Subject: Cutting-tool video analyser on a cart

Hello,

We are a start-up. Our software measures wear on drills and end mills from pictures. Several tool-grinding shops are waiting to try it, so we need the first units in their hands soon, then about 25 a year. Expect us to ask for changes once people have used them. Price matters, but this is a mid-priced instrument, and a reading that people trust comes first.

Please design the workstation: a camera that shows the tool's end and its side, 90 degrees apart, and all round. It should take 3 to 6 mm shanks and tools up to 125 mm long. The view must move 125 mm across, 100 mm in height and 125 mm in focus, with at least 10:1 zoom. We want lengths to 0.01 mm and angles to 0.1 degree. Going from end view to side view should take under a minute.

Later we will fit other holders, up to 5 kg with their tool, and up to 1 kg of extra optics on the lens. The camera must move and stay put against 60 N. The tool's direction must hold against 20 N m. A knock of 0.85 N m on a control that moves the camera mustn't shift the picture.

The user sits on an office chair, with keyboard and mouse. Our monitor has a VESA 100 mount and may be pushed back with 50 N. Allow 80 N on the keyboard's support, and storage for 200 N of accessories.

The unit stands beside grinders, in fine grit and some oil mist. One person rolls it between machines, so please keep it under 130 kg, 1.6 m high and 1.1 x 0.8 m on the floor with the keyboard put away. The supply is 110 V, and we can spare 170 W.

Regards,
The founders

The designer's answer:

## What the readings demand

A length to 0.01 mm depends on everything between lens and tool. That loop must be short, stiff and independent of the cart. The other loads are hands: 60 N along a slide, 20 N m on the swivel, 50 N on the monitor. Grit asks for covered or wiped bearings. Twenty-five a year, with changes expected, rules out moulds and casting patterns.

## One camera, and a tool that swings

Two fixed cameras would show end and side at once, but need two lenses, two lights and two calibrations. I use one horizontal camera and swing the tool 90 degrees.

Moving the tool past a fixed camera would put the swivel and a 5 kg holder on the slides. The camera is lighter, so it gets the three slides.

Both stand on one 28 mm aluminium plate. It rests on three rubber feet, so a cart on an uneven floor doesn't twist it. Bolting camera and swivel separately to the sheet deck would put the deck's bending into every reading.

## Hand cranks instead of motors

Motors would bring drivers, limit switches and guarding to a machine that is set once per tool. The forces are small: 60 N on the 2 mm lead screw needs about 60 x 4.5 x tan 12.5° = 60 N mm, or 3.5 N on a handle at 17 mm radius. So the axes are cranked, and the measuring is automatic. Cross and lift have glass scales, and the swivel has an encoder ring.

The price is turns. Refocusing from the end to the side of a 65 mm drill takes 63 mm, which is 63 turns at 1 mm each: about half a minute at two turns a second. The swing also carries the point 63 mm across, another 32 turns. Both fall away if the rotator is slid back, before the end view is focused, to put the point over the swivel's axis.

## Three slides from one feed set

Dovetail slides would need fitting by hand, 75 times a year. Bought profile rails with preloaded, wipered blocks need only milled seats. The cross slide, which carries everything, gets size 12; lift and focus get size 9. One rail of each pair lies against a shoulder and the other follows it.

All three share thrust block, tail block, nut bracket, handwheel and clamp. A pair of 8 x 19 x 6 angular contact bearings holds the 10 mm screw at one end, and the other end floats. The screw lies in a trench, 14 mm deep from the rail seats on the cross slide and 17 mm on the others, which keeps the stack slim. Lead angles of about 4 and 2 degrees don't run back, so the lift stays up.

Travel between the rubber stops is 150 mm across, 122 mm in height and 150 mm in focus. At its lowest the ring light is 3 mm above the platter.

## A swivel that locks without being pushed

A crossed roller ring, 120 x 150 x 16, takes weight and tilt in one bearing. Two eccentric stops set the 90 degrees, and a sprung ball on a ramp holds the platter against either stop.

For the lock, a screw pressed on the rim would need 20 / (0.15 x 0.148) = 900 N sideways, and would shift the tool as it tightened. Instead a caliper pinches a 1 mm spring-steel disc from both sides. With 1.5 N m the knob pushes with about 900 N. The jaw's 9 and 10 mm arms turn this into about 800 N, and 2 x 0.15 x 800 x 0.1215 gives 29 N m. If the jaw bears only on its inner edge, 21 N m remains.

## Rolling the tool on its own shank

A collet needs one size per shank and adds its own run-out. Here the shank lies in a vee between a ground roller and two ball bearings, under a sprung wheel. The 25 mm roller turns a 6 mm tool 4.2 times per crank turn. A 50-tooth belt on two 26-tooth pulleys puts the crank 24 mm from the roller.

The spring gives 15 N, and its arms make that 15 x 26 / 38 = 10 N on a 6 mm shank. On a 3 mm shank the spring has relaxed, and about 6 N remain. A 125 mm carbide tool weighs 0.5 N and tips with 21 N mm about the front bearing; the wheel resists with 85 N mm.

A 3 mm shank lies 2.3 mm lower, which the lift follows. The rotator slides 70 mm on a dovetail, so long tools come into focus end on. The same dovetail takes the later holders.

## A cart to sit at

The keyboard tray is 712 mm above the floor and slides out 160 mm. The electronics bay fills only the rear half, which leaves room for knees. Two folded side frames carry the deck, and shelf, bay panel and bay floor brace them. The right casters swivel and lock; the left ones are rigid.

The shelf's two 45 mm lips carry 200 N across 676 mm: 16,900 N mm over 1,010 mm³ is 17 MPa.

## Making 25 a year

Sheet steel, 1.2 to 3 mm, is laser-cut, folded, fitted with clinch nuts, welded and coated. A change is then a new cutting file. Slides and rotator are milled from 6061 aluminium, with rail seats and shoulder in one set-up. Drum, hub and platter are turned. Roller, jaw and shafts are steel where they rub or roll. Rails, screws, bearings, scales, optics, lights and casters are bought.

## Leads, earth and supply

Lamp leads run down the swivel's hollow middle, where 90 degrees only twists them. The camera lead runs in a conduit clipped to carriage and column. All leads from the deck's top to the bay pass one split gland, so plugs stay on. Deck, frames, bay, tray and base plate each have an earth lead to a stud of their own.

## Assembly and service

The frames are built first, then bay, tray and deck. The instrument is finished on the bench and lowered on as a unit. The swivel's read head is set or withdrawn through a port in the drum. The belt and both pulleys go on together, because the belt can't pass the flanges. The rear cover opens the bay.

## Check against the brief

- End, side and all round: met.
- Shanks of 3 to 6 mm: met. The back stop catches a 3 mm shank off centre.
- 125 mm tools: met, up to about 140 mm end on.
- View travel: met, 150, 122 and 150 mm. Zoom: met, 12:1.
- 0.01 mm and 0.1 degree: to be tested. The scales' 20 micron pitch gives counts of 5 microns in quadrature. Yaw of 0.05 mrad costs the side view 0.01 mm, as the cross scale lies 207 mm away; an error budget is due before release.
- View change under a minute: to be tested. A 125 mm tool, slid right back, still takes 80 turns, or 40 s, besides the locks; a 2 mm focus lead would save 13 s.
- 5 kg holder: met on riser and swivel, as bearing and M6 screws carry kilonewtons against 50 N and 3 N m; the small-tool vee isn't meant for it.
- 60 N: met for moving and holding, as the screws don't run back; the give of the sprung anti-backlash nuts is to be tested. 1 kg on the lens: met on the slides, where the lift carries about 30 N, estimated, plus 10 N; the bought lens barrel is to be tested.
- 20 N m on the swivel: not shown. The 21 N m at worst fall to 14 if oil mist brings friction to 0.1, so jaw and anvil need a friction lining. The dovetail's lock, with 21 mm of leverage, needs 950 N, so a lever instead of its thumb head. Friction and the lock's hold are to be tested.
- 0.85 N m knock: met, as a clamp round each handwheel's hub holds about 2.5 N m with 0.3 N m on its screw. Without one the slide would shift, and a scale would only count it; the price is one more screw to loosen before each move.
- Monitor: VESA 100 met. A 50 N push gives 18 N m at the foot; with the monitor's weight the worst bolt sees under 300 N. The bought arm's joints are to be tested.
- Shelf: met. 80 N on the tray: to be tested on the bought slides.
- Sitting: met for the keyboard's height, with 698 mm under the tray; missed for the mouse, 178 mm higher on the deck. A smaller pad must lie on the tray, with the keyboard moved left. The shelf leaves 284 mm for the shins behind the drawn-out tray's front edge, where desks give 450 mm or more; it must move back under the bay, and be tested.
- Size: met, 1.41 m high and about 980 x 725 mm with the casters turned outward.
- Mass: budget 105 kg; the pieces add up nearer 114 kg. Under 130 kg, to be weighed.
- Power: met. Computer 90 W, monitor 25 W, and 10 W of lights and fan behind the 24 V supply make about 130 W.
- Grit: partly met. The swivel's bearing is sealed and its platter lipped. The lead screws lie open, so a felt ring in each end of the lead nut wipes them; recessed, the rings take no travel. Their 10 mm bore only brushes the thread's crests; before release they need an 8 mm bore, so that the felt reaches into the thread. A rubber seal fills the caliper's notch in the drum, which would otherwise stand open 8 mm above the caliper. Filter mats cover the fan and the air slots, and pull off from outside. A slit web closes the bay's front grommet, and foam strips close the 2 mm gap under the deck. Still open are a gap of 3.6 x 32 mm at each front corner of the bay's floor, and a 2.4 mm slit, 60 mm high, at each end of its rear upstand. Before release foam must fill these too, to keep conductive grit off the mains parts. The bay's heat behind the mats is to be tested. The glass scales lie open, the cross slide's with its face up; how often they must be wiped to count true is to be tested.
- Price: not costed. First units soon: not shown; suppliers' delivery times are to be asked.

Roll and focus have no scale, so neither gives a reading. Whether they must stays open, to be asked of the founders; if so, focus needs a glass scale and the tool's roll an encoder.

design.py (build123d, millimetres) builds the pieces and their assembly, and ends with product, the parts list, where each made piece names the folder of its shop programs. Its other words: bodies: what moves as one, the first standing still; joins: how the copies of a body hold; joints: a tree, each at 0 in the pose drawn; stops: copies that meet at the end of a range; couples: gears, screws, belts and cables; followers: pushed along until they touch; springs: their two ends; cables: drawn only; order: each copy with the way it comes from, and how far; show: about six seconds of the product at work; carries: the load of its use; yearly: how many are made in a year; spec: the ratings, loads, sizes and flows of such a product; drives: what moves each axis; tools: tool points with their payload; unit: two parts of one bought reducer or screw. Part 1 of 4:

FILE: design.py
"""Cutting-tool video analyzer on a cart: three hand-fed camera slides, a swivel and a tool rotator."""

import math
from functools import cache

from build123d import *


# ---- Cart
DECK_W, DECK_D, DECK_Z = 915, 610, 890
FRAME_T, PANEL_T, BAY_T, CHANNEL_T = 2, 1.5, 1.2, 3  # sheet gauges
APRON, RIM = 50, 74
RIM_FRONT = 12  # the side rims end on a flange that the brake can hold
LEG_IN, LEG_W, LEG_Y, LEG_Z = 338, 117, 303, 190
LEG_OUT, LEG_TOP, LEG_ROOM = LEG_IN + LEG_W, DECK_Z - FRAME_T, LEG_Y - FRAME_T
LEG_MID, CHANNEL_W = LEG_IN + LEG_W / 2, LEG_W - 2 * FRAME_T
CAP_LIP, CHANNEL_LIP = 20, 30
RETURN_W, RETURN_Z = 45, (224, 865)  # the side panel's returns inside the leg
PANEL_PLAY, LOOSE = 0.6, {6: 7.5, 8: 10}  # play of the side panel, and the deck's holes over the welded legs
DECK_SCREWS = [(x, y) for x in (356, 432) for y in (-262, 262)]
APRON_BOLT = (375, 852)
PANEL_BOLTS = [(425, 852), (425, 568)]
STIFFENER_L, STIFFENER_W, STIFFENER_CROWN, STIFFENER_H, STIFFENER_Y = 660, 76, 40, 20, (-172, 78)
RIM_CORNER, RIM_CORNER_Z = 22, (3, 63)
DECK_GLAND, GLAND_M, GLAND_H, GROMMET_HOLE = (-30, 240), 40, 24, 44
WHEEL_D, WHEEL_W, WHEEL_HUB_D, CASTER_Y, CASTER_TRAIL = 140, 40, 108, 240, 40
CASTER_PLATE = (90, 110, 5)
CASTER_BOLTS = [(x, y) for x in (-32, 32) for y in (-41, 41)]
SHELF_Z, SHELF_D, SHELF_LIP = 312, 178, 45
SHELF_BOLTS = [(-150, 286), (-30, 286)]
BAY_Z, BAY_TOP, BAY_LIP, BAY_UPSTAND, BAY_RETURN = 560, 886, 32, 90, 16
BAY_PANEL_BOLTS = [(19, 300), (19, 490), (19, 840)]
BAY_FLOOR_BOLTS = [(70, 541), (260, 541)]
COVER_BOLTS, COVER_W = [(356, 660), (356, 840)], 736
COVER_LOW, COVER_LAP_BOLTS, COVER_VENT_Z, COVER_STIFFENER_Z = 620, [(x, 632) for x in (-200, 0, 200)], 705, 797
FAN_AT, FAN_PITCH, GUARD_T = (-248, 663), 105, 1.5  # 120 mm fan
FAN_BACK = BAY_T + GUARD_T + 25
GRILLE_RINGS, GRILLE_SLOT, GRILLE_WEB = [(14, 3), (29, 4), (44, 5)], 12, 3  # radius and number of slots
VENT_Z, VENT_PITCH, VENT_SIZE = 664, 12, (26, 5)
BAY_GROMMET = (-150, 790)
DECK_SEAL = (10, 4)  # height and thickness of the strips that close the bay under the deck
MAT_T, MAT_SIZE, COVER_MAT = 5, (120, 120), (400, 95)  # filter mats
INLET_AT, INLET_CUT = (270, 596), (47, 28)  # IEC 60320 C14 module
COMPUTER_AT, SUPPLY_AT, STRIP_AT, COUNTER_AT = (-185, 150), (70, 75), (215, 150), (60, 205)
FLOOR_STUDS = [(295, y) for y in range(235, 50, -25)]  # one for the inlet's earth, then one for each bonding lead
COMPUTER_FEET = [(x, y) for x in (-120, 120) for y in (-60, 60)]
SUPPLY_FEET, STRIP_FEET = [(-56, 0), (56, 0)], [(0, -108), (0, 108)]
COUNTER_SIZE, COUNTER_HOLES = (100, 70), [(x, y) for x in (-45, 45) for y in (-30, 30)]
COUNTER_PLUGS, COUNTER_USB_Y = [(x, 27) for x in (-24, 0, 24)], -10
SOCKET = {2: (6, 8, 5), 4: (12.4, 5.8, 10)}  # JST PH side entry and XH top entry, with their plugs, by poles
BOARD_T, BOARD_CORNER, STANDOFF_L = 1.6, 2, 8
RUNNER_T, RUNNER_H, RUNNER_L, RUNNER_Y, RUNNER_Z, TRAY_TRAVEL = 13, 27, 300, -301, 724, 160  # the slides take a side space of 12.7 to 13.5
RUNNER_SCREWS, TRAY_SCREWS = (30, 260), (20, 150)  # from the front end of each member
TRAY_W, TRAY_D, TRAY_Y, TRAY_Z = 2 * (LEG_IN - RUNNER_T), 190, -462, 712
TRAY_SIDE, TRAY_BACK, TRAY_LIP = 26, 20, 14
TRAY_STUD, DOUBLER_STUD, WALL_STUD, COVER_STUD = (-295, 170), (-190, 230), (250, 760), (250, COVER_VENT_Z)  # earth studs
STUD_HOLE, LUG_T, TOOTHED_T = 5, 1, 0.6  # flush M5 clinch stud, its lug and its toothed washer

# ---- Feed set, the same on all three slides. Its x runs along the screw from the handwheel end, z toward the carriage.
SLIDE_L, SLIDE_W = 260, 80
TRENCH_W, TRENCH_Z, CARRIAGE_Z = 35, -14, 13
END_W, END_TOP, END_SINK, THRUST_L, TAIL_L = 34, 12, 6, 40, 30
END_SCREW_Y, THRUST_SCREW_X = 13, (18, 34)
THRUST_BEARING, TAIL_BEARING = (8, 19, 6), (6, 13, 5)  # bore, outside, width
NIP = 0.8  # the thrust pair stands proud of its block and of the bed's end, so that the retainer clamps it
TAIL_FLOAT = 1  # room behind the tail bearing
RETAINER_W, RETAINER_T, BUFFER_T, BUFFER_D, BUFFER_BORE = 38, 4, 2, 22, 13
BRACKET_L, BRACKET_W, BRACKET_FOOT, BRACKET_SCREW_Y = 20, 32, -12, 11.5
NUT_D, NUT_FLANGE, NUT_NOSE = 16, 4, 12
WIPER_D, WIPER_L = 13, 3  # the felt ring in each end of a lead nut
LEAD_D, LEAD_COLLAR = 10, 11
CROSS_LEAD, FINE_LEAD = 2, 1
TAIL_X = (SLIDE_L - TAIL_L, 202, SLIDE_L - TAIL_L)  # cross, lift, focus; the lift's block stops the ring light 3 above the platter
NUT_RANGES = [(THRUST_L + BUFFER_T + BRACKET_L / 2, tail - BUFFER_T - NUT_NOSE - NUT_FLANGE - BRACKET_L / 2) for tail in TAIL_X]
HANDWHEEL_D, HANDWHEEL_T, HANDWHEEL_HUB, HANDWHEEL_BORE, HANDWHEEL_X = 48, 10, (20, 10), 6, -10
HANDLE_R, HANDLE_D, HANDLE_L, HANDLE_M, HANDLE_STUD, HANDLE_NECK = 17, 8, 24, 5, 9, 3.9
FLAT = 2.5  # from the axis to the flat of a 6 mm shaft end
THRUST_SCREWS = [(x, y) for x in THRUST_SCREW_X for y in (-END_SCREW_Y, END_SCREW_Y)]
TAIL_SCREWS = [[(tail + TAIL_L / 2, y) for y in (-END_SCREW_Y, END_SCREW_Y)] for tail in TAIL_X]
# Each slide is locked by a split clamp round the handwheel's hub: 0.3 N m on its screw holds 2.5 N m
LOCK_X, LOCK_D, LOCK_BORE, LOCK_SLIT, LOCK_LUG, LOCK_Y, LOCK_M, LOCK_GAP = (-19, -11), 32, 20.1, 2.5, 31, 24, 4, 0.1
LOCK_FOOT, LOCK_FOOT_TOP, LOCK_SINK, LOCK_SCREWS = (-39, -20), -2, 5, [(-24.5, -9), (-34, -9)]
# Miniature guides MGN9C and MGN12C: rail (width, height, length, hole pitch, counterbore), block (width, length, height), block holes
GUIDE = {9: dict(rail=(9, 6.5, 260, 20, 3.5), block=(20, 29, 10), holes=(10, 15)),
         12: dict(rail=(12, 8, 270, 25, 4.5), block=(27, 35, 13), holes=(15, 20))}
BLOCK_THREAD = {9: 3, 12: 3.5}  # depth of the blocks' M3 threads
BED_Z, RAIL_Y = CARRIAGE_Z - GUIDE[9]["block"][2], 32
LIFT_RAIL_SCREW_X, FOCUS_RAIL_SCREW_X = range(10, SLIDE_L, 20), (10, 30, 50, 70, 130, 190, 210, 230, 250)  # the focus bed's own screws lie under the other four holes
# Each slide's master rail (+y) and its two blocks are set against milled shoulders; the second rail follows them
RAIL_SHOULDER, BLOCK_SHOULDER, SHOULDER_W = 1.5, 2, 6
RAIL_DATUM, BLOCK_DATUM = RAIL_Y + GUIDE[9]["rail"][0] / 2, RAIL_Y + GUIDE[9]["block"][0] / 2

# ---- Base plate and camera stack
AXIS_X, AXIS_Y, AXIS_Z = 58, -85, 1112  # where the tool's axis crosses the swivel's
FOOT_H, BASE_T, BASE_D, BASE_EDGE, BASE_CORNER = 15, 28, 380, 2, 12
BASE_Z = DECK_Z + FOOT_H + BASE_T
BASE_LEFT, BASE_FRONT, BASE_REAR = -356, -27, 267  # from the swivel axis
FEET = [(0, -168), (-337, -10), (-10, 225)]
LEAD_HOLE = (-168, 40)  # under the middle of the ring light's travel
PLATE_EARTH = (-84, 252)
STACK_X = -231
CROSS_RAIL_Y, CROSS_RAIL_X, CROSS_RAIL_SCREW_X = 48, 20, range(30, 281, 25)
CROSS_SEAT_W, CROSS_SEAT_X = 14, 12  # the rails' seats, sunk by the shoulder's height
CROSS_NUT, SADDLE_AT, SADDLE_BLOCKS = 95, 125, 38
SADDLE_W, SADDLE_L, SADDLE_T = 130, 110, 21.5
COLUMN_T, COLUMN_FACE = 36, -10  # the face is 10 before the saddle's middle
COLUMN_SCREWS, COLUMN_DOWELS = [(y, z) for y in (-29, 29) for z in (-11, -25)], [(-10, -26), (10, -26)]
COLUMN_CLIP = 110  # low enough to leave the conduit free for both travels
FOCUS_BED_T, LIFT_BLOCKS = 24, 26
FOCUS_NUT, FOCUS_BLOCKS = 58, 28.5
CARRIAGE_L, CARRIAGE_W, CARRIAGE_T, CARRIAGE_CLIP = 100, 90, 10, (9, 38)
CONDUIT_D, CLIP_EYE = 12, (14, 0, 7.8)
LENS_H, TUBE_D, CLAMP_D, CLAMP_T, CLAMP_X = 34, 30, 42, 10, (-43, 8)
CLAMP_FOOT, CLAMP_SCREW_Y, CLAMP_SLIT, CLAMP_LUG, CLAMP_LUG_W, PINCH_Y = 32, 10, 1.5, 31, 16, 26.5
SCALE_L, SCALE_W, SCALE_T, SCALE_SCREW = 236, 14, 6, 110
HEAD_L, HEAD_W, HEAD_GAP, HEAD_SCREW, HEAD_SCREW_Z, HEAD_BRACKET_T = 36, 14, 0.8, 9, 10, 10
HEAD_BRACKET, HEAD_SLOT, HEAD_SLOT_X = (62, 12), 6.5, 25
SADDLE_Y, SADDLE_Z = AXIS_Y + BASE_FRONT + SADDLE_AT, BASE_Z - RAIL_SHOULDER + CARRIAGE_Z
COLUMN_Y, COLUMN_TOP = SADDLE_Y + COLUMN_FACE + BED_Z, SADDLE_Z + SADDLE_T + SLIDE_L
LIFT_NUT = COLUMN_TOP - AXIS_Z
FOCUS_BED_BACK, COLUMN_BACK = BED_Z - FOCUS_BED_T, BED_Z - COLUMN_T
CROSS_SCALE = (STACK_X + SADDLE_W / 2 + HEAD_BRACKET_T + HEAD_W / 2, 45)
LIFT_SCALE_Z = CARRIAGE_Z - HEAD_BRACKET_T - HEAD_W / 2
LIFT_HEAD_Y = SLIDE_W / 2 + SCALE_T + HEAD_GAP

# ---- Swivel; heights from the base plate
DRUM_D, DRUM_H, PLATTER_D, PLATTER_TOP = 288, 62, 296, 73
DRUM_BORE, DRUM_WEB, DRUM_PCD, DRUM_SCREW_ANGLE, NOTCH_H = 262, (29, 51), 275, 15, 28
RING_BORE, RING_D, RING_W, RING_Z = 120, 150, 16, 35.2  # crossed roller ring RB12016
RING_TOP, OUTER_LAND, INNER_LAND = RING_Z + RING_W, 142, 128
OUTER_CLAMP_D, OUTER_CLAMP_T, OUTER_CLAMP_PCD = 180, 8, 164
INNER_CLAMP_BORE, INNER_CLAMP_RELIEF, INNER_CLAMP_H, INNER_CLAMP_PCD, INNER_CLAMP_COLLAR, INNER_CLAMP_SINK = 80, 84, 30, 102, 13, 9
ENCODER_SEAT, ENCODER_D, ENCODER_W = 126, 136, 10
CARRIER_X, CARRIER_W, CARRIER_SCREWS, ENCODER_HOLE = (72, 129), 30, [(122, -9), (122, 9)], (-100, -8)
HUB_BORE, HUB_SPIGOT, HUB_PCD, SPIGOT_H = 30, 50, 90, 3
PLATTER_T, PLATTER_LIP, PLATTER_WIRE = 10, 4, 10
PLATTER_Z = PLATTER_TOP - PLATTER_T
SWING = 90
STOP_R, STOP_PIN_ANGLE, STOP_PIN_D, STOP_D, STOP_H, STOP_THROW = 112, -8, 6, 18, 9, 0.5
STOP_LEAD = 2 * math.degrees(math.asin((STOP_PIN_D + STOP_D) / 4 / STOP_R))
STOP_ANGLES = (STOP_PIN_ANGLE + STOP_LEAD, STOP_PIN_ANGLE - SWING - STOP_LEAD)
ACCESS_D, ACCESS_ANGLES = 16, (60, -60)  # each hole in the platter passes over one stop
# Each cone seat lies a little past its end of the swing: the ball stays on the ramp, and holds the platter on its stop at any trim
DETENT_ANGLE, DETENT_BALL, DETENT_SEAT, DETENT_RAMP, DETENT_PAST, PLUNGER_L = 120, 5, 10, 20, 2, 16
DETENT_DEPTH, DETENT_LEAD = DETENT_SEAT / 2 * math.tan(math.radians(DETENT_RAMP)), math.degrees(2 * DETENT_PAST / DRUM_PCD)
PORT_ANGLE, PORT_Z, PORT_ARC, PORT_SCREW_ANGLE, PORT_SCREW_Z = 217, 30, 28, 11, 6
PORT_W, PORT_COVER_Z = 44, (-29.5, 13)
BRAKE_Z, BRAKE_BLOCK, BRAKE_BLOCK_W, BRAKE_BLOCK_H, BRAKE_SCREWS = 15, (145, 186), 44, 30, [(165, -14), (165, 14)]
BRAKE_KNOB_D, BRAKE_KNOB_T, BRAKE_KNOB_R, BRAKE_STEM = 36, 14, 193, 25
# The clamp is a caliper on a thin disc: 1.5 N m on the knob pinches it with 800 N, which holds 29 N m and puts no load on the bearing
BRAKE_M, BRAKE_NECK, BRAKE_TIP_D, BRAKE_SPIGOT, BRAKE_SOCKET = 8, (6.2, 3), 6, 4, 8
DISC_R, DISC_T, DISC_MARGIN, DISC_CORNER = 125.5, 1, 8, 4
DISC_Z = RING_Z - INNER_CLAMP_H - DISC_T
CALIPER_W, CALIPER_H, ANVIL_X, JAW_SLOT = 24, 20, (114, 126.5), (123.3, 142)
NOTCH_W, SEAL_T = CALIPER_W + 4, 10  # the drum's notch, and the seal that fills it round the caliper
JAW_W, JAW_PIVOT, JAW_BOSS, JAW_TOE, JAW_TOP, JAW_PIN, JAW_SWING = 10, (131.5, 6), 4.5, (118, 125), 19, 4, 3
JAW_BACK = JAW_PIVOT[0] + JAW_BOSS
BRAKE_TIP_L = BRAKE_KNOB_R - BRAKE_STEM + BRAKE_SOCKET - JAW_BACK

# ---- Tool rotator; its origin is on the tool's axis, in the body's left face
ROTATOR_X, RISER_T = 8, 22
RISER_Z = BASE_Z + PLATTER_TOP + RISER_T - AXIS_Z
BODY_L, BODY_Y, BODY_TOP, BODY_BEVEL = 42, (-40, 46), 4, 10
RISER_X = (-9, 131)
RISER_SCREWS, RISER_DOWELS = [(62, 32), (112, -28)], [(62, -28), (86, 36)]
# The riser's dovetail takes the rotator or another holder. Slid back, it brings points to the swivel axis, and tools to 140 long into focus
DOVETAIL_W, DOVETAIL_H, DOVETAIL_ANGLE, DOVETAIL_LAND, DOVETAIL_PLAY, DOVETAIL_ROOF, ROTATOR_TRAVEL = 40, 10, 60, 0.5, 0.1, 0.5, 70
DOVETAIL_SLOPE = 1 / math.tan(math.radians(DOVETAIL_ANGLE))
DOVETAIL_ROOT = DOVETAIL_W / 2 - DOVETAIL_H * DOVETAIL_SLOPE
GIB_D, GIB_L, GIB_Z, GIB_M, GIB_SCREW_L = 4.9, 10, 5.5, 6, 40
GIB_Y = DOVETAIL_ROOT + GIB_Z * DOVETAIL_SLOPE
SLIDE_STOPS = [(-3.5, 31), (BODY_L + ROTATOR_TRAVEL + 3.5, 31)]  # M4 screw heads
WIRE_WAY, WIRE_EXIT = (10, 7), 118  # width and depth of the channel under the riser, and where it opens to the rear
TOOL_D, TOOL_X, TOOL_OUT = 6, (-71, -6), 30
ROLLER_D, ROLLER_X, ROLLER_ROOT, GROOVE_W, GROOVE_R = 25, (-33, -3), 19, 6, 1
ROLLER_OFF = (ROLLER_D + TOOL_D) / 2 * math.cos(math.radians(45))
BELT_PITCH, BELT_TEETH, PULLEY_TEETH, BELT_LEAN = 2, 50, 26, 23  # GT2
BELT_CENTRES = (BELT_TEETH - PULLEY_TEETH) * BELT_PITCH / 2
ROLLER_AT = (-ROLLER_OFF, -ROLLER_OFF)
CRANK_AT = (-ROLLER_OFF - BELT_CENTRES * math.sin(math.radians(BELT_LEAN)), -ROLLER_OFF - BELT_CENTRES * math.cos(math.radians(BELT_LEAN)))
SHAFT_BEARING, BEARING_FLANGE, SHAFT_COLLAR = (8, 16, 5), 1.1, 10  # F688ZZ
SHAFT_SEAT = SHAFT_BEARING[1] - 0.01  # M7, a light press
PULLEY_D, PULLEY_FLANGE, PULLEY_L, PULLEY_GROOVE, BELT_W, BELT_T = 16, 19, 8, (2, 7), 4, 1
PULLEY_X, PULLEY_HUB = BODY_L + BEARING_FLANGE, (13, 7)
IDLER, IDLER_SHIM = (4, 16, 5), 1  # 634ZZ
IDLER_OFF = (IDLER[1] + TOOL_D) / 2 * math.cos(math.radians(45))
IDLER_X, PRESSER_SPACER = (-9.5, -26.5), (7.5, 5.5)
REST_L, REST_W, REST_Z, REST_WINDOW, REST_BOLTS = 34, 11, (-62, -19), ((-29, -12), (-42, -30)), [(IDLER_OFF, -24), (IDLER_OFF, -48)]
REST_DOWELS, CHEEK_TOP = [(0, IDLER_OFF, -40), (0, IDLER_OFF, -56)], 4.5
CHEEK_X = (IDLER_X[1] + IDLER[2] / 2 + IDLER_SHIM, IDLER_X[0] - IDLER[2] / 2 - IDLER_SHIM)
GROOVE_X = (IDLER_X[0], sum(IDLER_X) / 2, IDLER_X[1])  # the idlers and the presser dip into the roller
ARM_T, ARM_PIVOT, ARM_BOSS, ARM_NOSE, ARM_FOOT = 10, (38, -6), 7, 6, -39
PRESSER_D, PRESSER_W, ARM_PIN, ARM_GAP = 19, 5, (24, -8), 0.2
SPRING_D, SPRING_WIRE, SPRING_COILS, SPRING_FREE, SPRING_Z, SPRING_SEAT = 7, 0.9, 12, 28, -32, (7.5, 2)  # 15 N as fitted, 10 N at the presser
SPRING_Y = (IDLER_OFF + REST_W / 2 - SPRING_SEAT[1], ARM_PIVOT[0] - ARM_BOSS + SPRING_SEAT[1])
PRESSER_Z = (PRESSER_D + TOOL_D) / 2
ARM_SWING, ARM_TURNS = (-6, 12), (-1570, 670)  # degrees of the arm, from a 3 mm shank to open for 12.7, and of its thumb screw, from open to shut
STOP_ROD_D, STOP_ROD_L, STOP_CLAMP_X, STOP_CLAMP_Y, STOP_CLAMP_T, STOP_CLAMP_SCREWS = 4, 60, (8, 22), (-8, 30), 8, (13, 24)
POST_AT, POST_D, POST_L = (110, 62), 20, 115
LAMP_BAR_X, LAMP_BAR_W, LAMP_BAR_T, LAMP_SEATS, LAMP_STUD = (-64, 28), 20, 12, (-18, 18), 18
# Goosenecks: points from the foot, and the way that the lamp head points
LONG_NECK = [(0, 0, 14), (-3, 0, 42), (-22, -2, 77), (-63, -7, 101), (-112, -13, 111), (-154, -20, 94), (-176, -23, 61)], (-0.3, -0.1, -1)
SHORT_NECK = [(0, 0, 14), (9, -3, 52), (-6, -12, 89), (-51, -27, 107), (-95, -39, 92), (-129, -48, 55), (-143, -50, 34)], (-0.55, -0.1, -0.8)

# ---- Dimmer, monitor, keyboard and mouse
DIMMER_AT, DIMMER_W, DIMMER_H, DIMMER_CORNER, DIMMER_EDGE = (-351, -168), 110, 21, 10, 3
DIMMER_WALL, DIMMER_SCREW, DIMMER_BOSS, DIMMER_FOOT = 4, 46, 14, 2
DIMMER_KNOB_AT, DIMMER_KNOB_D, DIMMER_KNOB_H, DIMMER_KNOB_BORE = (32, -20), 20, 7, 5
DIMMER_PORT_D, DIMMER_PORT_Z, DIMMER_PORT_X = 12, 10.5, 25
DIMMER_BOARD, DIMMER_HOLES = (92, 74), [(-41, -32), (-41, 32), (41, 32), (41, 2)]
DIMMER_PLUGS = [(x, 16) for x in (37, 27, 17, 7)]  # ring light, two goosenecks, supply
DIMMER_Z, DIMMER_BOARD_Z = DECK_Z + DIMMER_FOOT + PANEL_T, STANDOFF_L - PANEL_T
KNOB_SHAFT_L, KNOB_PUSH = 20, 0.5  # EC11
DIMMER_KNOB_Z = DIMMER_BOARD_Z + BOARD_T + KNOB_SHAFT_L - DIMMER_KNOB_BORE
MONITOR_AT, MONITOR_W, MONITOR_H, MONITOR_T, VESA = (213, 205, 1252), 482, 314, 39, 100
MONITOR_POST, SCREEN, SCREEN_Z = (-127, 268), (458, 260), 18
ARM_PLATE, ARM_BOLTS, WASHER = (90, 56, 12), [(x, y) for x in (-33, 33) for y in (-18, 18)], (6.4, 12, 1.6)
LOOM_D, LOOM_REACH, LOOM_DROP = 18, 30, 35  # the clamp that grips all leads under the deck's gland
DOUBLER_X, DOUBLER_Y, DOUBLER_LIP = (-220, DECK_GLAND[0] - LOOM_REACH), (190, 298), 50
KEYBOARD_AT, KEYBOARD_W, KEYBOARD_D, KEY_PITCH = (-8, -380), 430, 134, 18.3
PAD_AT, PAD_SIZE, MOUSE_AT = (353, -106), (190, 236, 3), (343, -122)

# ---- Threads: pitch, clearance hole, counterbore
PITCH = {3: 0.5, 4: 0.7, 5: 0.8, 6: 1, 8: 1.25}
CLEAR = {3: 3.4, 4: 4.5, 5: 5.5, 6: 6.6, 8: 9}
COUNTERBORE = {3: 6, 4: 8, 5: 10, 6: 11}
CLINCH = {4: (5.4, 7.9, 2), 6: (8.7, 11, 4), 8: (10.5, 12.7, 5.5)}  # hole, body, height
LEAD_IN = 0.5
SLIP = 0.04  # taken off a pilot or spigot
PRESS = 0.02  # undersize of the reamer for a pressed dowel
DOWEL_PLAY, DOWEL_SLOT = 0.02, 2  # oversize of a dowel's slip hole; the second dowel enters a slot that is so much longer
DOWEL_DEPTH = {4: 7, 5: 9}  # of hole and slot, by diameter

RIGHT, LEFT, BACK, FRONT, UP, DOWN = (1, 0, 0), (-1, 0, 0), (0, 1, 0), (0, -1, 0), (0, 0, 1), (0, 0, -1)
BOTH = (-1, 1)
STANDING = (Align.CENTER, Align.CENTER, Align.MIN)


# ======== Features


def span(size, middle=0):
    return (middle - size / 2, middle + size / 2)


def polar(r, angle, z=0):
    return (r * math.cos(math.radians(angle)), r * math.sin(math.radians(angle)), z)


def bolt_circle(pcd, z, start=0, count=6):
    return [polar(pcd / 2, start + 360 * k / count, z) for k in range(count)]


def level(points, z):
    return [(x, y, z) for x, y in points]


def seats(points, way=UP, frame=Location()):
    """A place at each point, with its z along way."""
    return [frame * Plane(origin=p, z_dir=way).location for p in points]


def block(x, y, z, mode=Mode.ADD):
    with Locations((min(x), min(y), min(z))):
        Box(abs(x[1] - x[0]), abs(y[1] - y[0]), abs(z[1] - z[0]), align=Align.MIN, mode=mode)


def slab(x, y, z, corner, mode=Mode.ADD):
    """A block with round upright corners."""
    with BuildSketch(Plane.XY.offset(min(z))) as plan:
        with Locations((sum(x) / 2, sum(y) / 2)):
            RectangleRounded(abs(x[1] - x[0]), abs(y[1] - y[0]), corner)
    extrude(plan.sketch, abs(z[1] - z[0]), mode=mode)


def prism(plane, corners, length, mode=Mode.ADD):
    with BuildSketch(plane) as outline:
        Polygon(*corners, align=None)
    extrude(outline.sketch, length, dir=plane.z_dir, mode=mode)


def boss(d, length, way=UP, points=((0, 0, 0),), mode=Mode.ADD):
    with Locations(*seats(points, way)):
        Cylinder(d / 2, length, align=STANDING, mode=mode)


def turned(*steps, mode=Mode.ADD):
    """Revolves a closed outline of (diameter, z) about Z."""
    with BuildSketch(Plane.XZ) as half:
        Polygon(*[(d / 2, z) for d, z in steps], align=None)
    revolve(half.sketch, Axis.Z, mode=mode)


def drill(d, depth, way=UP, points=((0, 0, 0),)):
    boss(d, depth, way, points, Mode.SUBTRACT)


def blind(d, depth, way, points):
    """A drilled hole that ends in the drill's point."""
    drill(d, depth, way, points)
    with Locations(*[p * Pos(0, 0, depth) for p in seats(points, way)]):
        Cone(d / 2, 0, d / 2 * math.tan(math.radians(20)), align=STANDING, mode=Mode.SUBTRACT)


def tap(m, depth, way, points):
    """A blind thread, drilled three pitches deeper."""
    drill(m, depth, way, points)
    blind(m - PITCH[m], depth + 3 * PITCH[m], way, points)


def ream(d, depth, way, points):
    """A blind reamed hole for a dowel."""
    drill(d, depth, way, points)
    blind(round(d - 0.2, 1), depth + 1, way, points)


def hole_and_slot(d, way, points):
    """The slip side of two dowels: the first locates in a reamed hole, the second only clocks, in a slot."""
    (first, second), depth = map(Vector, points), DOWEL_DEPTH[d]
    ream(d + DOWEL_PLAY, depth, way, [first])
    with BuildSketch(Plane(second, x_dir=second - first, z_dir=way)) as slot:
        SlotCenterToCenter(DOWEL_SLOT, d + DOWEL_PLAY)
    extrude(slot.sketch, depth, mode=Mode.SUBTRACT)


def counterbore(m, sink, depth, way, points):
    drill(CLEAR[m], depth, way, points)
    drill(COUNTERBORE[m], sink, way, points)


def lead_in(d, way, points):
    with Locations(*seats(points, way)):
        Cone(d / 2 + LEAD_IN, d / 2, LEAD_IN, align=STANDING, mode=Mode.SUBTRACT)


def flange(start, end, out, up, height, t):
    """A square bend of inside radius t and its leg; start and end lie on the bend's outside corner."""
    with BuildSketch(Plane(origin=start, x_dir=out, z_dir=out.cross(up))) as section:
        with Locations((-2 * t, 2 * t)):
            Circle(2 * t)
            Circle(t, mode=Mode.SUBTRACT)
            Rectangle(2 * t, 2 * t, align=(Align.MIN, Align.MAX), mode=Mode.INTERSECT)
        with Locations((-t, 2 * t)):
            Rectangle(t, height - 2 * t, align=Align.MIN)
    extrude(section.sketch, (end - start).length, dir=(end - start).normalized())


def pan(plane, x, y, t, left=0, right=0, near=0, far=0):
    """A sheet lying on the plane, x by y overall, with flanges of the given outside heights (negative: folded down)."""
    x0, x1, y0, y1 = x[0] + 2 * t * bool(left), x[1] - 2 * t * bool(right), y[0] + 2 * t * bool(near), y[1] - 2 * t * bool(far)
    prism(plane, [(x0, y0), (x1, y0), (x1, y1), (x0, y1)], t)
    for height, a, b, out in ((left, (x[0], y0), (x[0], y1), -plane.x_dir), (right, (x[1], y0), (x[1], y1), plane.x_dir),
                              (near, (x0, y[0]), (x1, y[0]), -plane.y_dir), (far, (x0, y[1]), (x1, y[1]), plane.y_dir)):
        if height:
            z, up = (0, plane.z_dir) if height > 0 else (t, -plane.z_dir)
            flange(plane.from_local_coords((*a, z)), plane.from_local_coords((*b, z)), out, up, abs(height), t)


def block_holes(size, along, across):
    """The sixteen screws of four guide blocks: (along the rails, across them)."""
    a, b = GUIDE[size]["holes"]
    return [(i * along + k * a / 2, j * across + n * b / 2) for i in BOTH for j in BOTH for k in BOTH for n in BOTH]


# ======== Cart

ALL_DECK_SCREWS = [(s * x, y) for s in BOTH for x, y in DECK_SCREWS]
DECK_FEET = [(AXIS_X + x, AXIS_Y + y) for x, y in FEET]
DECK_ARM_BOLTS = [(MONITOR_POST[0] + x, MONITOR_POST[1] + y) for x, y in ARM_BOLTS]
LEG_BOLTS = SHELF_BOLTS + BAY_PANEL_BOLTS + BAY_FLOOR_BOLTS
RUNNER_BOLTS = [(RUNNER_Y + y, RUNNER_Z) for y in RUNNER_SCREWS]
FAN_STUDS = [(FAN_AT[0] + x, FAN_AT[1] + z) for x in span(FAN_PITCH) for z in span(FAN_PITCH)]
UNIT_SCREWS = [(at[0] + x, at[1] + y) for at, feet in ((COMPUTER_AT, COMPUTER_FEET), (SUPPLY_AT, SUPPLY_FEET), (STRIP_AT, STRIP_FEET)) for x, y in feet]
COUNTER_POSTS = [(COUNTER_AT[0] + x, COUNTER_AT[1] + y) for x, y in COUNTER_HOLES]
RIM_Y = DECK_D / 2 - 2 * FRAME_T
RIM_SLOPE = math.degrees(math.atan2(RIM - RIM_FRONT, 2 * RIM_Y))


def make_deck():
    with BuildPart() as deck:
        rim = RIM + FRAME_T
        pan(Plane.XY.offset(-FRAME_T), span(DECK_W), span(DECK_D), FRAME_T, left=rim, right=rim, near=-APRON, far=rim)
        prism(Plane.YZ.offset(-DECK_W / 2), [(-RIM_Y, RIM_FRONT), (RIM_Y, RIM), (-RIM_Y, RIM)], DECK_W, Mode.SUBTRACT)
        drill(LOOSE[6], FRAME_T, DOWN, level(ALL_DECK_SCREWS + DECK_FEET, 0))
        drill(CLEAR[6], FRAME_T, DOWN, level(DECK_ARM_BOLTS, 0))
        drill(GLAND_M + 0.5, FRAME_T, DOWN, level([DECK_GLAND], 0))
        drill(LOOSE[8], FRAME_T, BACK, [(s * x, -DECK_D / 2, z - DECK_Z) for s in BOTH for x, z in (APRON_BOLT, PANEL_BOLTS[0])])
    return deck.part


def make_rim_corner():
    """An angle, spot welded over the seam where the rims meet."""
    with BuildPart() as corner:
        pan(Plane.XY, (0, RIM_CORNER), span(RIM_CORNER_Z[1] - RIM_CORNER_Z[0]), PANEL_T, left=RIM_CORNER)
    return corner.part


def make_stiffener():
    """A hat section, spot welded by its brims under the deck and inside the bay cover"""
    t, crown, brim = PANEL_T, STIFFENER_CROWN / 2, STIFFENER_W / 2
    with BuildPart() as stiffener:
        pan(Plane.XY.offset(-STIFFENER_H), span(STIFFENER_L), (-crown, crown), t, near=STIFFENER_H / 2, far=STIFFENER_H / 2)
        pan(Plane.XY.offset(-t), span(STIFFENER_L), (crown - t, brim), t, near=-STIFFENER_H / 2)
        pan(Plane.XY.offset(-t), span(STIFFENER_L), (-brim, t - crown), t, far=-STIFFENER_H / 2)
    return stiffener.part


def make_doubler():
    """Spreads the monitor arm's moment into the deck, and carries the cable clamp"""
    with BuildPart() as doubler:
        pan(Plane.XY.offset(-CHANNEL_T), DOUBLER_X, DOUBLER_Y, CHANNEL_T, right=-DOUBLER_LIP)
        drill(LOOSE[6], CHANNEL_T, DOWN, level(DECK_ARM_BOLTS, 0))
        drill(STUD_HOLE, CHANNEL_T, DOWN, level([DOUBLER_STUD], 0))
        drill(CLEAR[6], CHANNEL_T, LEFT, [(DOUBLER_X[1], DECK_GLAND[1], -LOOM_DROP)])
    return doubler.part


def make_right_leg():
    with BuildPart() as leg:
        pan(Plane.YZ, (-LEG_Y, LEG_Y), (LEG_Z, BAY_TOP), FRAME_T, left=LEG_W, right=LEG_W)
        drill(CLINCH[6][0], FRAME_T, RIGHT, [(0, y, z) for y, z in LEG_BOLTS])
        drill(CLINCH[4][0], FRAME_T, RIGHT, [(0, y, z) for y, z in RUNNER_BOLTS])
        drill(STUD_HOLE, FRAME_T, RIGHT, [(0, *WALL_STUD)])
        drill(CLEAR[8], 2 * LEG_Y, BACK, [(x - LEG_IN, -LEG_Y, z) for x, z in PANEL_BOLTS])
        drill(CLINCH[8][0], FRAME_T, BACK, [(APRON_BOLT[0] - LEG_IN, -LEG_Y, APRON_BOLT[1])])
        drill(CLINCH[6][0], FRAME_T, FRONT, [(x - LEG_IN, LEG_Y, z) for x, z in COVER_BOLTS])
    return leg.part


def make_left_leg():
    right = make_right_leg()
    with BuildPart() as leg:
        mirror(right, Plane.YZ)
    return leg.part


def make_leg_cap():
    """Closes the leg's top and carries the deck"""
    with BuildPart() as cap:
        pan(Plane.XY.offset(-FRAME_T), span(CHANNEL_W), (-LEG_ROOM, LEG_ROOM), FRAME_T, *[-CAP_LIP] * 4)
        drill(CLINCH[6][0], FRAME_T, DOWN, [(x - LEG_MID, y, 0) for x, y in DECK_SCREWS])
    return cap.part


def make_caster_channel():
    with BuildPart() as channel:
        pan(Plane.XY, span(CHANNEL_W), (-LEG_ROOM, LEG_ROOM), CHANNEL_T, *[CHANNEL_LIP] * 4)
        drill(CLINCH[8][0], CHANNEL_T, UP, [(x, s * CASTER_Y + y, 0) for s in BOTH for x, y in CASTER_BOLTS])
    return channel.part


def make_side_panel():
    half = LEG_ROOM - PANEL_PLAY / 2
    with BuildPart() as panel:
        pan(Plane.YZ.offset(-PANEL_T), (-half, half), (LEG_Z, BAY_TOP), PANEL_T, left=-RETURN_W, right=-RETURN_W)
        for s in BOTH:  # the returns stop short of cap and channel, with a relief at each end
            edge = half - 2 * PANEL_T
            for z, end, way in ((RETURN_Z[0], LEG_Z, -1), (RETURN_Z[1], LEG_TOP, 1)):
                block((-RETURN_W, 0), (s * edge, s * LEG_ROOM), (z, end), Mode.SUBTRACT)
                block((-PANEL_T, 0), (s * (edge - PANEL_T), s * edge), (z, z + way * FRAME_T), Mode.SUBTRACT)
        drill(CLINCH[8][0], 2 * LEG_ROOM, BACK, [(x - LEG_OUT, -LEG_ROOM, z) for x, z in PANEL_BOLTS])
    return panel.part


def make_shelf():
    with BuildPart() as shelf:
        pan(Plane.XY.offset(-PANEL_T), (-LEG_IN, LEG_IN), (-SHELF_D, 0), PANEL_T, *[-SHELF_LIP] * 4)
        drill(CLEAR[6], 2 * LEG_IN, RIGHT, [(-LEG_IN, y, z - SHELF_Z) for y, z in SHELF_BOLTS])
    return shelf.part


def make_bay_panel():
    with BuildPart() as panel:
        pan(Plane.XZ.offset(-BAY_T), (-LEG_IN, LEG_IN), (SHELF_Z - SHELF_LIP, BAY_TOP), BAY_T, *[-BAY_LIP] * 4)
        drill(CLEAR[6], 2 * LEG_IN, RIGHT, [(-LEG_IN, y, z) for y, z in BAY_PANEL_BOLTS])
        drill(4, BAY_T, BACK, [(x, 0, z) for x, z in FAN_STUDS])  # flush M4 clinch studs
        with BuildSketch(Plane.XZ):
            with Locations(WALL_STUD):
                Circle(STUD_HOLE / 2)
            with Locations(BAY_GROMMET):
                Circle(GROMMET_HOLE / 2)
            with Locations((0, VENT_Z)), GridLocations(0, VENT_PITCH, 1, 3):
                SlotOverall(*VENT_SIZE)
            for r, count in GRILLE_RINGS:
                sweep_angle = 360 / count - 2 * math.degrees(math.asin((GRILLE_SLOT + GRILLE_WEB) / 2 / r))
                with Locations(FAN_AT), PolarLocations(0, count):
                    SlotArc(Edge.make_circle(r, start_angle=0, end_angle=sweep_angle), GRILLE_SLOT)
        extrude(amount=BAY_T, dir=BACK, mode=Mode.SUBTRACT)
    return panel.part


def make_bay_floor():
    """Carries the electronics; its rear upstand, stiffened by a return, takes the mains inlet and the cover's lower edge"""
    with BuildPart() as floor:
        pan(Plane.XY.offset(-BAY_T), (-LEG_IN, LEG_IN), (BAY_T, LEG_Y), BAY_T, -BAY_LIP, -BAY_LIP, -BAY_LIP, BAY_UPSTAND / 2)
        pan(Plane.XY.offset(BAY_UPSTAND - 2 * BAY_T), span(2 * LEG_IN - 4 * BAY_T), (LEG_Y - BAY_RETURN, LEG_Y), BAY_T, far=-BAY_UPSTAND / 2)
        drill(CLINCH[6][0], BAY_T, FRONT, [(x, LEG_Y, z - BAY_Z) for x, z in COVER_LAP_BOLTS])
        for s in BOTH:  # room for the bay panel's flanges
            block((s * (LEG_IN - 4 * BAY_T), s * LEG_IN), (0, BAY_LIP + BAY_T), (-BAY_LIP, 0), Mode.SUBTRACT)
        drill(CLEAR[6], 2 * LEG_IN, RIGHT, [(-LEG_IN, y, z - BAY_Z) for y, z in BAY_FLOOR_BOLTS])
        drill(CLINCH[4][0], BAY_T, DOWN, level(UNIT_SCREWS, 0))
        drill(4.2, BAY_T, DOWN, level(COUNTER_POSTS, 0))  # M3 clinch standoffs
        drill(STUD_HOLE, BAY_T, DOWN, level(FLOOR_STUDS, 0))
        block(span(INLET_CUT[0], INLET_AT[0]), (LEG_Y - BAY_T, LEG_Y), span(INLET_CUT[1], INLET_AT[1] - BAY_Z), Mode.SUBTRACT)
    return floor.part


def make_bay_cover():
    """Closes the bay at the rear and laps the floor's upstand; the fan's air leaves by its slots"""
    with BuildPart() as cover:
        with BuildSketch(Plane.XZ):
            with Locations((0, (COVER_LOW + BAY_TOP) / 2)):
                RectangleRounded(COVER_W, BAY_TOP - COVER_LOW, 5)
            with Locations((0, COVER_VENT_Z)), GridLocations(8 * VENT_PITCH, VENT_PITCH, 4, 6):
                SlotOverall(3 * VENT_SIZE[0], VENT_SIZE[1], mode=Mode.SUBTRACT)
            with Locations(*[(s * x, z) for s in BOTH for x, z in COVER_BOLTS], *COVER_LAP_BOLTS):
                Circle(CLEAR[6] / 2, mode=Mode.SUBTRACT)
            with Locations(COVER_STUD):
                Circle(STUD_HOLE / 2, mode=Mode.SUBTRACT)
        extrude(amount=BAY_T, dir=BACK)
    return cover.part


def make_keyboard_tray():
    with BuildPart() as tray:
        pan(Plane.XY.offset(-PANEL_T), span(TRAY_W), (0, TRAY_D), PANEL_T, TRAY_SIDE, TRAY_SIDE, -TRAY_LIP, TRAY_BACK)
        drill(CLEAR[4], TRAY_W, RIGHT, [(-TRAY_W / 2, RUNNER_Y - TRAY_TRAVEL - TRAY_Y + y, RUNNER_Z - TRAY_Z) for y in TRAY_SCREWS])
        drill(STUD_HOLE, PANEL_T, DOWN, level([TRAY_STUD], 0))
    return tray.part


# ======== Base plate and slides

CROSS_RAIL_SCREWS = [(x, s * CROSS_RAIL_Y) for s in BOTH for x in CROSS_RAIL_SCREW_X]
LIFT_RAIL_SCREWS, FOCUS_RAIL_SCREWS = [[(x, s * RAIL_Y) for s in BOTH for x in row] for row in (LIFT_RAIL_SCREW_X, FOCUS_RAIL_SCREW_X)]
DRUM_DOWELS = [polar(DRUM_PCD / 2, a) for a in (60, 300)]
SADDLE_SCREWS = [(x, y) for y, x in block_holes(12, SADDLE_BLOCKS, CROSS_RAIL_Y)]
SADDLE_NUT_SCREWS = [(s * BRACKET_SCREW_Y, CROSS_NUT - SADDLE_AT) for s in BOTH]
FOCUS_BED_SCREWS = [(SLIDE_L / 2 + x, y) for y, x in block_holes(9, LIFT_BLOCKS, RAIL_Y)]
FOCUS_BED_NUT_SCREWS = [(SLIDE_L / 2 + s * BRACKET_SCREW_Y, 0) for s in BOTH]
CARRIAGE_SCREWS = block_holes(9, FOCUS_BLOCKS, RAIL_Y)
CARRIAGE_NUT_SCREWS = [(0, s * BRACKET_SCREW_Y) for s in BOTH]
CLAMP_SCREWS = [(x, s * CLAMP_SCREW_Y) for x in CLAMP_X for s in BOTH]
SADDLE_SINK, SADDLE_NUT_SINK, FOCUS_BED_SINK, TRENCH_SINK, CARRIAGE_SINK, M6_SINK = 8.5, 6.5, 6.7, 4, 4.7, 7  # counterbore depths


def under_column(points):
    """Points of the column's foot, on the saddle."""
    return [(y, COLUMN_FACE + BED_Z - z) for y, z in points]


def make_base_plate():
    def on_cross(points, z):
        return [(STACK_X - AXIS_X - y, BASE_FRONT + x, z - RAIL_SHOULDER) for x, y in points]

    with BuildPart() as plate:
        with BuildSketch(Plane.XY.offset(-BASE_T)) as plan:
            Circle(BASE_D / 2)
            Polygon((BASE_LEFT, BASE_FRONT), (BASE_D / 3, BASE_FRONT), (BASE_D / 3, BASE_D / 3), (0, BASE_REAR), (BASE_LEFT, BASE_REAR), align=None)
            fillet(plan.vertices().filter_by(lambda v: v.X < BASE_D / 2 - 1), BASE_CORNER)
        extrude(amount=BASE_T)
        chamfer(plate.edges().group_by(Axis.Z)[-1], BASE_EDGE)
        slab(span(TRENCH_W, STACK_X - AXIS_X), span(SLIDE_L + 20, BASE_FRONT + SLIDE_L / 2), (TRENCH_Z - RAIL_SHOULDER, 0), 9, Mode.SUBTRACT)
        for x, y, z in on_cross([(CROSS_SEAT_X, s * CROSS_RAIL_Y + GUIDE[12]["rail"][0] / 2 + (s < 0)) for s in BOTH], 0):
            slab((x, x + CROSS_SEAT_W), (y, BASE_REAR + CROSS_SEAT_W), (z, 0), 6, Mode.SUBTRACT)
        tap(3, 6, DOWN, on_cross(CROSS_RAIL_SCREWS, 0) + on_cross(THRUST_SCREWS + TAIL_SCREWS[0], TRENCH_Z))
        tap(3, 7, BACK, [on_cross([(0, y)], z)[0] for y, z in LOCK_SCREWS])
        tap(4, 8, DOWN, [Vector(p).rotate(Axis.Z, PORT_ANGLE) for p in CARRIER_SCREWS])
        tap(3, 6, DOWN, [(CROSS_SCALE[0] - AXIS_X, CROSS_SCALE[1] - AXIS_Y + s * SCALE_SCREW, 0) for s in BOTH])
        tap(5, 12, DOWN, level([*BRAKE_SCREWS, PLATE_EARTH], 0))
        ream(5 - PRESS, 8, DOWN, DRUM_DOWELS)
        drill(20, BASE_T, DOWN)  # lamp leads
        drill(16, BASE_T, DOWN, level([ENCODER_HOLE], 0))
        drill(12, BASE_T, DOWN, level([LEAD_HOLE], 0))
        drill(CLEAR[6], BASE_T, DOWN, [polar(DRUM_PCD / 2, DETENT_ANGLE)])  # under the plunger
        counterbore(6, M6_SINK, BASE_T, UP, bolt_circle(DRUM_PCD, -BASE_T, DRUM_SCREW_ANGLE))
        tap(6, 12, UP, level(FEET, -BASE_T))
    return plate.part


def make_saddle():
    with BuildPart() as saddle:
        slab(span(SADDLE_W), span(SADDLE_L), (-BLOCK_SHOULDER, SADDLE_T), 3)
        block((-CROSS_RAIL_Y - GUIDE[12]["block"][0] / 2, SADDLE_W / 2), span(SADDLE_L), (-BLOCK_SHOULDER, 0), Mode.SUBTRACT)
        counterbore(3, SADDLE_SINK, SADDLE_T, DOWN, level(SADDLE_SCREWS, SADDLE_T))
        counterbore(3, SADDLE_NUT_SINK, SADDLE_T, DOWN, level(SADDLE_NUT_SCREWS, SADDLE_T))
        counterbore(6, M6_SINK, SADDLE_T, UP, level(under_column(COLUMN_SCREWS), 0))
        hole_and_slot(5, DOWN, level(under_column(COLUMN_DOWELS), SADDLE_T))
        tap(4, 7, LEFT, [(SADDLE_W / 2, s * HEAD_SLOT_X, BASE_Z + SCALE_T + HEAD_GAP + HEAD_SCREW_Z - SADDLE_Z) for s in BOTH])
    return saddle.part


def slide_bed(back, rail_screws):
    """The bar of a size 9 slide, with its trench, the master rail's shoulder and the rail holes."""
    block((0, SLIDE_L), span(SLIDE_W), (back, BED_Z))
    block((0, SLIDE_L), (RAIL_DATUM, SLIDE_W / 2), (BED_Z, BED_Z + RAIL_SHOULDER))
    block((0, SLIDE_L), span(TRENCH_W), (TRENCH_Z, BED_Z), Mode.SUBTRACT)
    tap(3, 6, DOWN, level(rail_screws, BED_Z))


def make_column():
    with BuildPart() as column:
        slide_bed(COLUMN_BACK, LIFT_RAIL_SCREWS)
        tap(3, 6, DOWN, level(THRUST_SCREWS + TAIL_SCREWS[1], TRENCH_Z))
        tap(3, 7, RIGHT, [(0, y, z) for y, z in LOCK_SCREWS])
        tap(6, 14, LEFT, [(SLIDE_L, y, z) for y, z in COLUMN_SCREWS])
        ream(5 - PRESS, 8, LEFT, [(SLIDE_L, y, z) for y, z in COLUMN_DOWELS])
        tap(3, 6, FRONT, [(SLIDE_L / 2 + s * SCALE_SCREW, SLIDE_W / 2, LIFT_SCALE_Z) for s in BOTH])
        tap(4, 9, UP, [(COLUMN_CLIP, 0, COLUMN_BACK)])
    return column.part


def make_focus_bed():
    """The bed of the focus slide, and the lift's carriage."""
    with BuildPart() as bed:
        slide_bed(FOCUS_BED_BACK, FOCUS_RAIL_SCREWS)
        datum = SLIDE_L / 2 + BLOCK_DATUM
        block((datum, datum + SHOULDER_W), span(SLIDE_W), (FOCUS_BED_BACK - BLOCK_SHOULDER, FOCUS_BED_BACK))
        floor = TRENCH_Z - FOCUS_BED_BACK
        tap(4, 7, UP, [(SLIDE_L / 2 + LIFT_HEAD_Y + HEAD_SCREW_Z, s * HEAD_SLOT_X, FOCUS_BED_BACK) for s in BOTH])
        tap(3, 7, RIGHT, [(0, y, z) for y, z in LOCK_SCREWS])
        drill(3, floor, DOWN, level(THRUST_SCREWS + TAIL_SCREWS[2], TRENCH_Z))  # M3 through
        counterbore(3, FOCUS_BED_SINK, FOCUS_BED_T, DOWN, level(FOCUS_BED_SCREWS, BED_Z))
        counterbore(3, TRENCH_SINK, floor, DOWN, level(FOCUS_BED_NUT_SCREWS, TRENCH_Z))
    return bed.part


def make_carriage():
    with BuildPart() as carriage:
        slab(span(CARRIAGE_L), span(CARRIAGE_W), (-BLOCK_SHOULDER, CARRIAGE_T), 2)
        block(span(CARRIAGE_L), (-CARRIAGE_W / 2, BLOCK_DATUM), (-BLOCK_SHOULDER, 0), Mode.SUBTRACT)
        counterbore(3, CARRIAGE_SINK, CARRIAGE_T, DOWN, level(CARRIAGE_SCREWS + CARRIAGE_NUT_SCREWS, CARRIAGE_T))
        counterbore(4, CARRIAGE_SINK, CARRIAGE_T, UP, level(CLAMP_SCREWS, 0))
        drill(4, CARRIAGE_T, UP, level([CARRIAGE_CLIP], 0))  # M4 for the conduit clip
    return carriage.part


def make_thrust_block():
    _, seat, width = THRUST_BEARING
    with BuildPart() as thrust:
        block((0, THRUST_L), span(END_W), (TRENCH_Z, END_TOP))
        drill(seat - 4, THRUST_L, RIGHT)
        drill(seat, 2 * width - NIP, RIGHT)  # H7
        lead_in(seat, RIGHT, [(0, 0, 0)])
        tap(3, 7, RIGHT, [(0, s * END_SCREW_Y, 0) for s in BOTH])
        counterbore(3, END_SINK, END_TOP - TRENCH_Z, DOWN, level(THRUST_SCREWS, END_TOP))
    return thrust.part


def make_retainer():
    """Holds the outer rings of the thrust pair"""
    with BuildPart() as retainer:
        slab(span(RETAINER_W), (TRENCH_Z + LEAD_IN, END_TOP), (0, RETAINER_T), 2)
        drill(THRUST_BEARING[1] - 3, RETAINER_T)
        drill(CLEAR[3], RETAINER_T, UP, [(s * END_SCREW_Y, 0, 0) for s in BOTH])
    return retainer.part


def make_tail_block():
    _, seat, width = TAIL_BEARING
    with BuildPart() as tail:
        block((0, TAIL_L), span(END_W), (TRENCH_Z, END_TOP))
        drill(seat - 3, width + 4, RIGHT)
        drill(seat, width + 1 + TAIL_FLOAT, RIGHT)  # H7; the bearing floats
        lead_in(seat, RIGHT, [(0, 0, 0)])
        counterbore(3, END_SINK, END_TOP - TRENCH_Z, DOWN, [(TAIL_L / 2, s * END_SCREW_Y, END_TOP) for s in BOTH])
    return tail.part


def make_nut_bracket():
    with BuildPart() as bracket:
        block(span(BRACKET_L), span(BRACKET_W), (BRACKET_FOOT, CARRIAGE_Z))
        drill(NUT_D, BRACKET_L, LEFT, [(BRACKET_L / 2, 0, 0)])
        lead_in(NUT_D, LEFT, [(BRACKET_L / 2, 0, 0)])
        tap(3, 7, LEFT, [(BRACKET_L / 2, s * BRACKET_SCREW_Y, 0) for s in BOTH])
        tap(3, 6, DOWN, [(0, s * BRACKET_SCREW_Y, CARRIAGE_Z) for s in BOTH])
    return bracket.part

def make_buffer():
    with BuildPart() as buffer:
        boss(BUFFER_D, BUFFER_T)
        drill(BUFFER_BORE, BUFFER_T)
    return buffer.part


def make_handwheel():
    (hub, neck), rim = HANDWHEEL_HUB, 1.5
    top = neck + HANDWHEEL_T
    with BuildPart() as wheel:
        turned((0, 0), (hub - 1, 0), (hub, LEAD_IN), (hub, neck), (HANDWHEEL_D, neck), (HANDWHEEL_D, top), (0, top))
        fillet(wheel.edges().filter_by(GeomType.CIRCLE).group_by(SortBy.RADIUS)[-1], rim)
        drill(HANDWHEEL_BORE, top)  # H7
        lead_in(HANDWHEEL_BORE, UP, [(0, 0, 0)])
        drill(HANDLE_M, HANDWHEEL_T, DOWN, [(HANDLE_R, 0, top)])  # tapped for the handle
        drill(4, hub / 2, FRONT, [(0, hub / 2, neck / 2)])  # M4 set screw
    return wheel.part


def make_handle():
    with BuildPart() as handle:
        turned((0, -HANDLE_STUD), (HANDLE_M - 1, -HANDLE_STUD), (HANDLE_M, LEAD_IN - HANDLE_STUD), (HANDLE_M, -1.5), (HANDLE_NECK, -1.5), (HANDLE_NECK, 0),
               (HANDLE_D - 1, 0), (HANDLE_D, HANDLE_L / 2), (HANDLE_D, HANDLE_L - 1), (HANDLE_D - 2, HANDLE_L), (0, HANDLE_L))
    return handle.part


def make_spindle_clamp():
    """Locks a slide at its handwheel; a key reaches the wheel's set screw through the slit"""
    r = LOCK_D / 2
    with BuildPart() as clamp:
        with BuildSketch(Plane.YZ) as outline:
            Circle(r)
            Rectangle(LOCK_LUG, LOCK_D, align=(Align.MIN, Align.CENTER))
            with Locations((LOCK_FOOT[0], -r)):
                Rectangle(-LOCK_FOOT[0], r + LOCK_FOOT_TOP, align=Align.MIN)
            fillet(outline.vertices().filter_by(lambda v: abs(v.X) > r + 1 or abs(v.Y - LOCK_FOOT_TOP) < 0.01), 4.5)
        extrude(amount=LOCK_X[0])
        block((LOCK_X[1], 0), (LOCK_FOOT[1], LOCK_LUG), span(LOCK_D), Mode.SUBTRACT)
        drill(LOCK_BORE, -LOCK_X[0], LEFT)
        lead_in(LOCK_BORE, RIGHT, [(LOCK_X[0], 0, 0)])
        block(LOCK_X, (0, LOCK_LUG), span(LOCK_SLIT), Mode.SUBTRACT)
        drill(LOCK_M, r, DOWN, [(sum(LOCK_X) / 2, LOCK_Y, 0)])  # tapped for the lock screw
        drill(CLEAR[LOCK_M], r, UP, [(sum(LOCK_X) / 2, LOCK_Y, 0)])
        counterbore(3, LOCK_SINK, -LOCK_X[0], RIGHT, [(LOCK_X[0], y, z) for y, z in LOCK_SCREWS])
    return clamp.part


def make_head_bracket():
    """The read head is screwed to it, and it shifts 1 either way on its slots to set gap and tilt"""
    with BuildPart() as bracket:
        with BuildSketch():
            RectangleRounded(*HEAD_BRACKET, 2)
            with GridLocations(2 * HEAD_SLOT_X, 0, 2, 1):
                SlotOverall(HEAD_SLOT, CLEAR[4], rotation=90, mode=Mode.SUBTRACT)
        extrude(amount=HEAD_BRACKET_T)
        drill(3, HEAD_BRACKET_T, UP, [(s * HEAD_SCREW, 0, 0) for s in BOTH])  # M3
    return bracket.part


def make_lens_clamp():
    """A split ring on a foot; z is the lens axis, and the foot lies toward -x."""
    with BuildPart() as clamp:
        with BuildSketch() as outline:
            Circle(CLAMP_D / 2)
            Rectangle(LENS_H, CLAMP_FOOT, align=(Align.MAX, Align.CENTER))
            Rectangle(CLAMP_LUG_W, CLAMP_LUG, align=(Align.CENTER, Align.MAX))
            fillet(outline.vertices().filter_by(lambda v: abs(math.hypot(v.X, v.Y) - CLAMP_D / 2) < 0.01 and abs(v.Y) > 1), 4.5)
        extrude(amount=CLAMP_T / 2, both=True)
        drill(TUBE_D, CLAMP_T, DOWN, [(0, 0, CLAMP_T / 2)])
        lead_in(TUBE_D, DOWN, [(0, 0, CLAMP_T / 2)])
        block(span(CLAMP_SLIT), (-CLAMP_LUG, 0), span(CLAMP_T), Mode.SUBTRACT)
        drill(4, CLAMP_LUG_W, LEFT, [(0, -PINCH_Y, 0)])  # M4 pinch screw
        drill(CLEAR[4], CLAMP_LUG_W, RIGHT, [(0, -PINCH_Y, 0)])
        tap(4, 9, RIGHT, [(-LENS_H, s * CLAMP_SCREW_Y, 0) for s in BOTH])
    return clamp.part


# ======== Swivel

STOP_SCREWS = [polar(STOP_R + STOP_THROW, a)[:2] for a in STOP_ANGLES]
SWIVEL_HEAD = Rot(0, 0, PORT_ANGLE) * Plane((ENCODER_D / 2 + HEAD_GAP, 0, HEAD_BRACKET_T + HEAD_W), x_dir=FRONT, z_dir=RIGHT).location
DETENT_SEATS = [polar(DRUM_PCD / 2, DETENT_ANGLE + a) for a in (-DETENT_LEAD, SWING + DETENT_LEAD)]
PORT_SCREWS = [(s * PORT_SCREW_ANGLE, t * PORT_SCREW_Z) for s in BOTH for t in BOTH]


def make_drum():
    low, high = DRUM_WEB
    with BuildPart() as drum:
        turned((DRUM_BORE, 0), (DRUM_D, 0), (DRUM_D, DRUM_H - 1), (DRUM_D - 2, DRUM_H), (DRUM_BORE, DRUM_H), (DRUM_BORE, high),
               (RING_D + 2 * LEAD_IN, high), (RING_D, high - LEAD_IN), (RING_D, RING_Z), (OUTER_LAND, RING_Z), (OUTER_LAND, low), (DRUM_BORE, low))
        tap(6, 12, UP, bolt_circle(DRUM_PCD, 0, DRUM_SCREW_ANGLE))
        hole_and_slot(5, UP, DRUM_DOWELS)
        tap(4, 10, DOWN, bolt_circle(OUTER_CLAMP_PCD, high))
        tap(5, 11, DOWN, level(STOP_SCREWS, high))
        tap(8, PLUNGER_L + 2, DOWN, [polar(DRUM_PCD / 2, DETENT_ANGLE, DRUM_H)])
        drill(6, DRUM_H, UP, [polar(DRUM_PCD / 2, DETENT_ANGLE)])  # a screwdriver sets the plunger from below
        for angle, width in ((0, NOTCH_W), (PORT_ANGLE, PORT_W)):  # caliper and read head go in from outside
            with Locations(Rot(0, 0, angle)):
                Box(DRUM_D, width, NOTCH_H, align=(Align.MIN, Align.CENTER, Align.MIN), mode=Mode.SUBTRACT)
        for turn, z in PORT_SCREWS:
            tap(3, 6, polar(-1, PORT_ANGLE + turn), [polar(DRUM_D / 2, PORT_ANGLE + turn, PORT_Z + z)])
    return drum.part


def make_port_cover():
    with BuildPart() as cover:
        with BuildSketch(Plane.XZ.rotated((0, 0, -PORT_ARC / 2))):
            with Locations((DRUM_D / 2, PORT_COVER_Z[0])):
                Rectangle(PANEL_T, PORT_COVER_Z[1] - PORT_COVER_Z[0], align=Align.MIN)
        revolve(axis=Axis.Z, revolution_arc=PORT_ARC)
        for turn, z in PORT_SCREWS:
            drill(CLEAR[3], 2 * PANEL_T, polar(-1, turn), [polar(DRUM_D / 2 + PANEL_T, turn, z)])
    return cover.part
